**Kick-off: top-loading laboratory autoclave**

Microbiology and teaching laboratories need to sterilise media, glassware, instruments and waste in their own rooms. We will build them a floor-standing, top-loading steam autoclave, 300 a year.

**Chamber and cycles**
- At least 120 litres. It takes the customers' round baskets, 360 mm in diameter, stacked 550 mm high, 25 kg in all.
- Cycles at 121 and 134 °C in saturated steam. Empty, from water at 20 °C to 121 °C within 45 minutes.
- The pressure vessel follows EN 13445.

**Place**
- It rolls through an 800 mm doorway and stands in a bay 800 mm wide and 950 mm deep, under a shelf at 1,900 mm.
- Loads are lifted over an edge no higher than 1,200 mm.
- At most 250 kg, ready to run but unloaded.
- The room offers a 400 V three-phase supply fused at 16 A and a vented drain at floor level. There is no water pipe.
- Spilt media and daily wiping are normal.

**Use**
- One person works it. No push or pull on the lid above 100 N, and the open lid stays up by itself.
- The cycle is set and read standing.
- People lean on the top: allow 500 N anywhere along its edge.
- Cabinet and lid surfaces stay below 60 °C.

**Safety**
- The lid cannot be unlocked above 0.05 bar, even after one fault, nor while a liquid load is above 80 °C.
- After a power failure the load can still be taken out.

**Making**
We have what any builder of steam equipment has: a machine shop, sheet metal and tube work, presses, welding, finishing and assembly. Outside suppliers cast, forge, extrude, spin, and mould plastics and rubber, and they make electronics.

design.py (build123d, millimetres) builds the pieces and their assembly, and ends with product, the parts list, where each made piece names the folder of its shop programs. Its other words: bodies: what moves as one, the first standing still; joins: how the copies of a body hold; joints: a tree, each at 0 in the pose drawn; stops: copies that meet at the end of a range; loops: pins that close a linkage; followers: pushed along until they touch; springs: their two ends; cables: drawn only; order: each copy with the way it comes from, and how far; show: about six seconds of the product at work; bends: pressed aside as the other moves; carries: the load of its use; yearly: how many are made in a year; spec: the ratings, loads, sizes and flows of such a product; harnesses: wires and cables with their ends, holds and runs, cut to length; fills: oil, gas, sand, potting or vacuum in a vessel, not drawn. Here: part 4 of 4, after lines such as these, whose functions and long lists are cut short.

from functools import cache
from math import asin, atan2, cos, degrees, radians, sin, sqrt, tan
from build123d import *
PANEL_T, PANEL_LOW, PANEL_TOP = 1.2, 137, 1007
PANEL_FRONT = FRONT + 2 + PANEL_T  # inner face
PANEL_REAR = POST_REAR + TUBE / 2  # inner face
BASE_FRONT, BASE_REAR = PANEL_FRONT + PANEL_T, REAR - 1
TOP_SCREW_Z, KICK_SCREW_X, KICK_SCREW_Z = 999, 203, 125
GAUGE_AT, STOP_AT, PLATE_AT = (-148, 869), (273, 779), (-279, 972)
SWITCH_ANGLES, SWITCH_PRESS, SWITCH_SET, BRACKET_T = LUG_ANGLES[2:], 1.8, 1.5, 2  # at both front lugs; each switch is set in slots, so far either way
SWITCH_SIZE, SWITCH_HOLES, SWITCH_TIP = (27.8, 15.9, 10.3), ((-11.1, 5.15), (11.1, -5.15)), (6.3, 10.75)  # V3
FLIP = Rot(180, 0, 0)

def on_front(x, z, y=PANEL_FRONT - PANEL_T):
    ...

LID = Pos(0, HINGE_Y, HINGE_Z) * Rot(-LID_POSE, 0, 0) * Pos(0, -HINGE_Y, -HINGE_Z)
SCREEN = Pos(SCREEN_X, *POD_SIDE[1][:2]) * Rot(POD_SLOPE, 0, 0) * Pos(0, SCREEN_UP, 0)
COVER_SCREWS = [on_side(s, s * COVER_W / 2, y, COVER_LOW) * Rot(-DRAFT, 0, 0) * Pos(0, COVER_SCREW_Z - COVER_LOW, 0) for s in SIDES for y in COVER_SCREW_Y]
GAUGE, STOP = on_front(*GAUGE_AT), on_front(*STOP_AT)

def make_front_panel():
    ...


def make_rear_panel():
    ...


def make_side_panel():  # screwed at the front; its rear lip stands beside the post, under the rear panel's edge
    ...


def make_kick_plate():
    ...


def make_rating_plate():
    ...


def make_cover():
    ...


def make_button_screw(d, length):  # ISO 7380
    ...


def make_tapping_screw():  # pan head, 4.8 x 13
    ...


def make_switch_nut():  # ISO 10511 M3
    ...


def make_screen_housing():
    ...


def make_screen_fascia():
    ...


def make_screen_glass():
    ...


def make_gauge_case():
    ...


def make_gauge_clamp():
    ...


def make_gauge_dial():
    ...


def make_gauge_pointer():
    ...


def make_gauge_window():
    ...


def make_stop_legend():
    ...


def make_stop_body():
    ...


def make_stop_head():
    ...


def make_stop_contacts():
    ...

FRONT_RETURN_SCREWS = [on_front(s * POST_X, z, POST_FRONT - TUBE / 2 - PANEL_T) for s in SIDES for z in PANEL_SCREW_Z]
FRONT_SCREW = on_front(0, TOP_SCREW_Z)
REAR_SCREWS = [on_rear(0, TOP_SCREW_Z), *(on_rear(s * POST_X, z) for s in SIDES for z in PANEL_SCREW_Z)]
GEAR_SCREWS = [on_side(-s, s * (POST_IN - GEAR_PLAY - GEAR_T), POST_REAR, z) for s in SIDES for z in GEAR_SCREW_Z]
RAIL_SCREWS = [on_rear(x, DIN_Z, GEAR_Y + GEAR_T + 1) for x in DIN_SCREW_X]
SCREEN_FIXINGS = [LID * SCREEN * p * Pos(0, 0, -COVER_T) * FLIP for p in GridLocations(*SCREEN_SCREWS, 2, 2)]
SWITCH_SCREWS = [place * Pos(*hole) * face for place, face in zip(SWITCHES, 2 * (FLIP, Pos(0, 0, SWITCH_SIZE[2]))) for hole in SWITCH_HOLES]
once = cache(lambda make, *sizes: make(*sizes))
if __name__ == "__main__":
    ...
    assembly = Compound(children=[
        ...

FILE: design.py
        *[place * FLIP * Pos(0, 0, SWITCH_SIZE[2] + BRACKET_T) * once(make_switch_nut) for place in SWITCH_SCREWS],  # Switch nut
        LID * make_cover(),  # Cover-1
        LID * SCREEN * make_screen_housing(),  # Screen housing-1
        LID * SCREEN * make_screen_fascia(),  # Screen fascia-1
        LID * SCREEN * make_screen_glass(),  # Screen glass-1
        *[place * once(make_button_screw, 4, 8) for place in SCREEN_FIXINGS + [LID * p for p in COVER_SCREWS]],  # Cover screw
        *[place * once(make_side_panel) for place in (Pos(0, 0, PANEL_LOW + PANEL_TOP) * Rot(0, 180, 0), Pos())],  # Side panel
        Pos(0, PANEL_FRONT - PANEL_T, 0) * make_front_panel(),  # Front panel-1
        on_front(0, KICK_SCREW_Z, BASE_FRONT) * make_kick_plate(),  # Kick plate-1
        on_front(*PLATE_AT) * make_rating_plate(),  # Rating plate-1
        Pos(0, PANEL_REAR + PANEL_T, 0) * Rot(0, 0, 180) * make_rear_panel(),  # Rear panel-1
        *[place * once(make_tapping_screw) for place in (*GEAR_SCREWS, *FRONT_RETURN_SCREWS, FRONT_SCREW, *REAR_SCREWS, *RAIL_SCREWS)],  # Panel screw
        GAUGE * make_gauge_case(),  # Gauge case-1
        GAUGE * make_gauge_clamp(),  # Gauge clamp-1
        GAUGE * make_gauge_dial(),  # Gauge dial-1
        GAUGE * make_gauge_pointer(),  # Gauge pointer-1
        GAUGE * make_gauge_window(),  # Gauge window-1
        STOP * make_stop_legend(),  # Stop legend-1
        STOP * make_stop_body(),  # Stop body-1
        STOP * make_stop_head(),  # Stop head-1
        STOP * make_stop_contacts(),  # Stop contacts-1
    ])
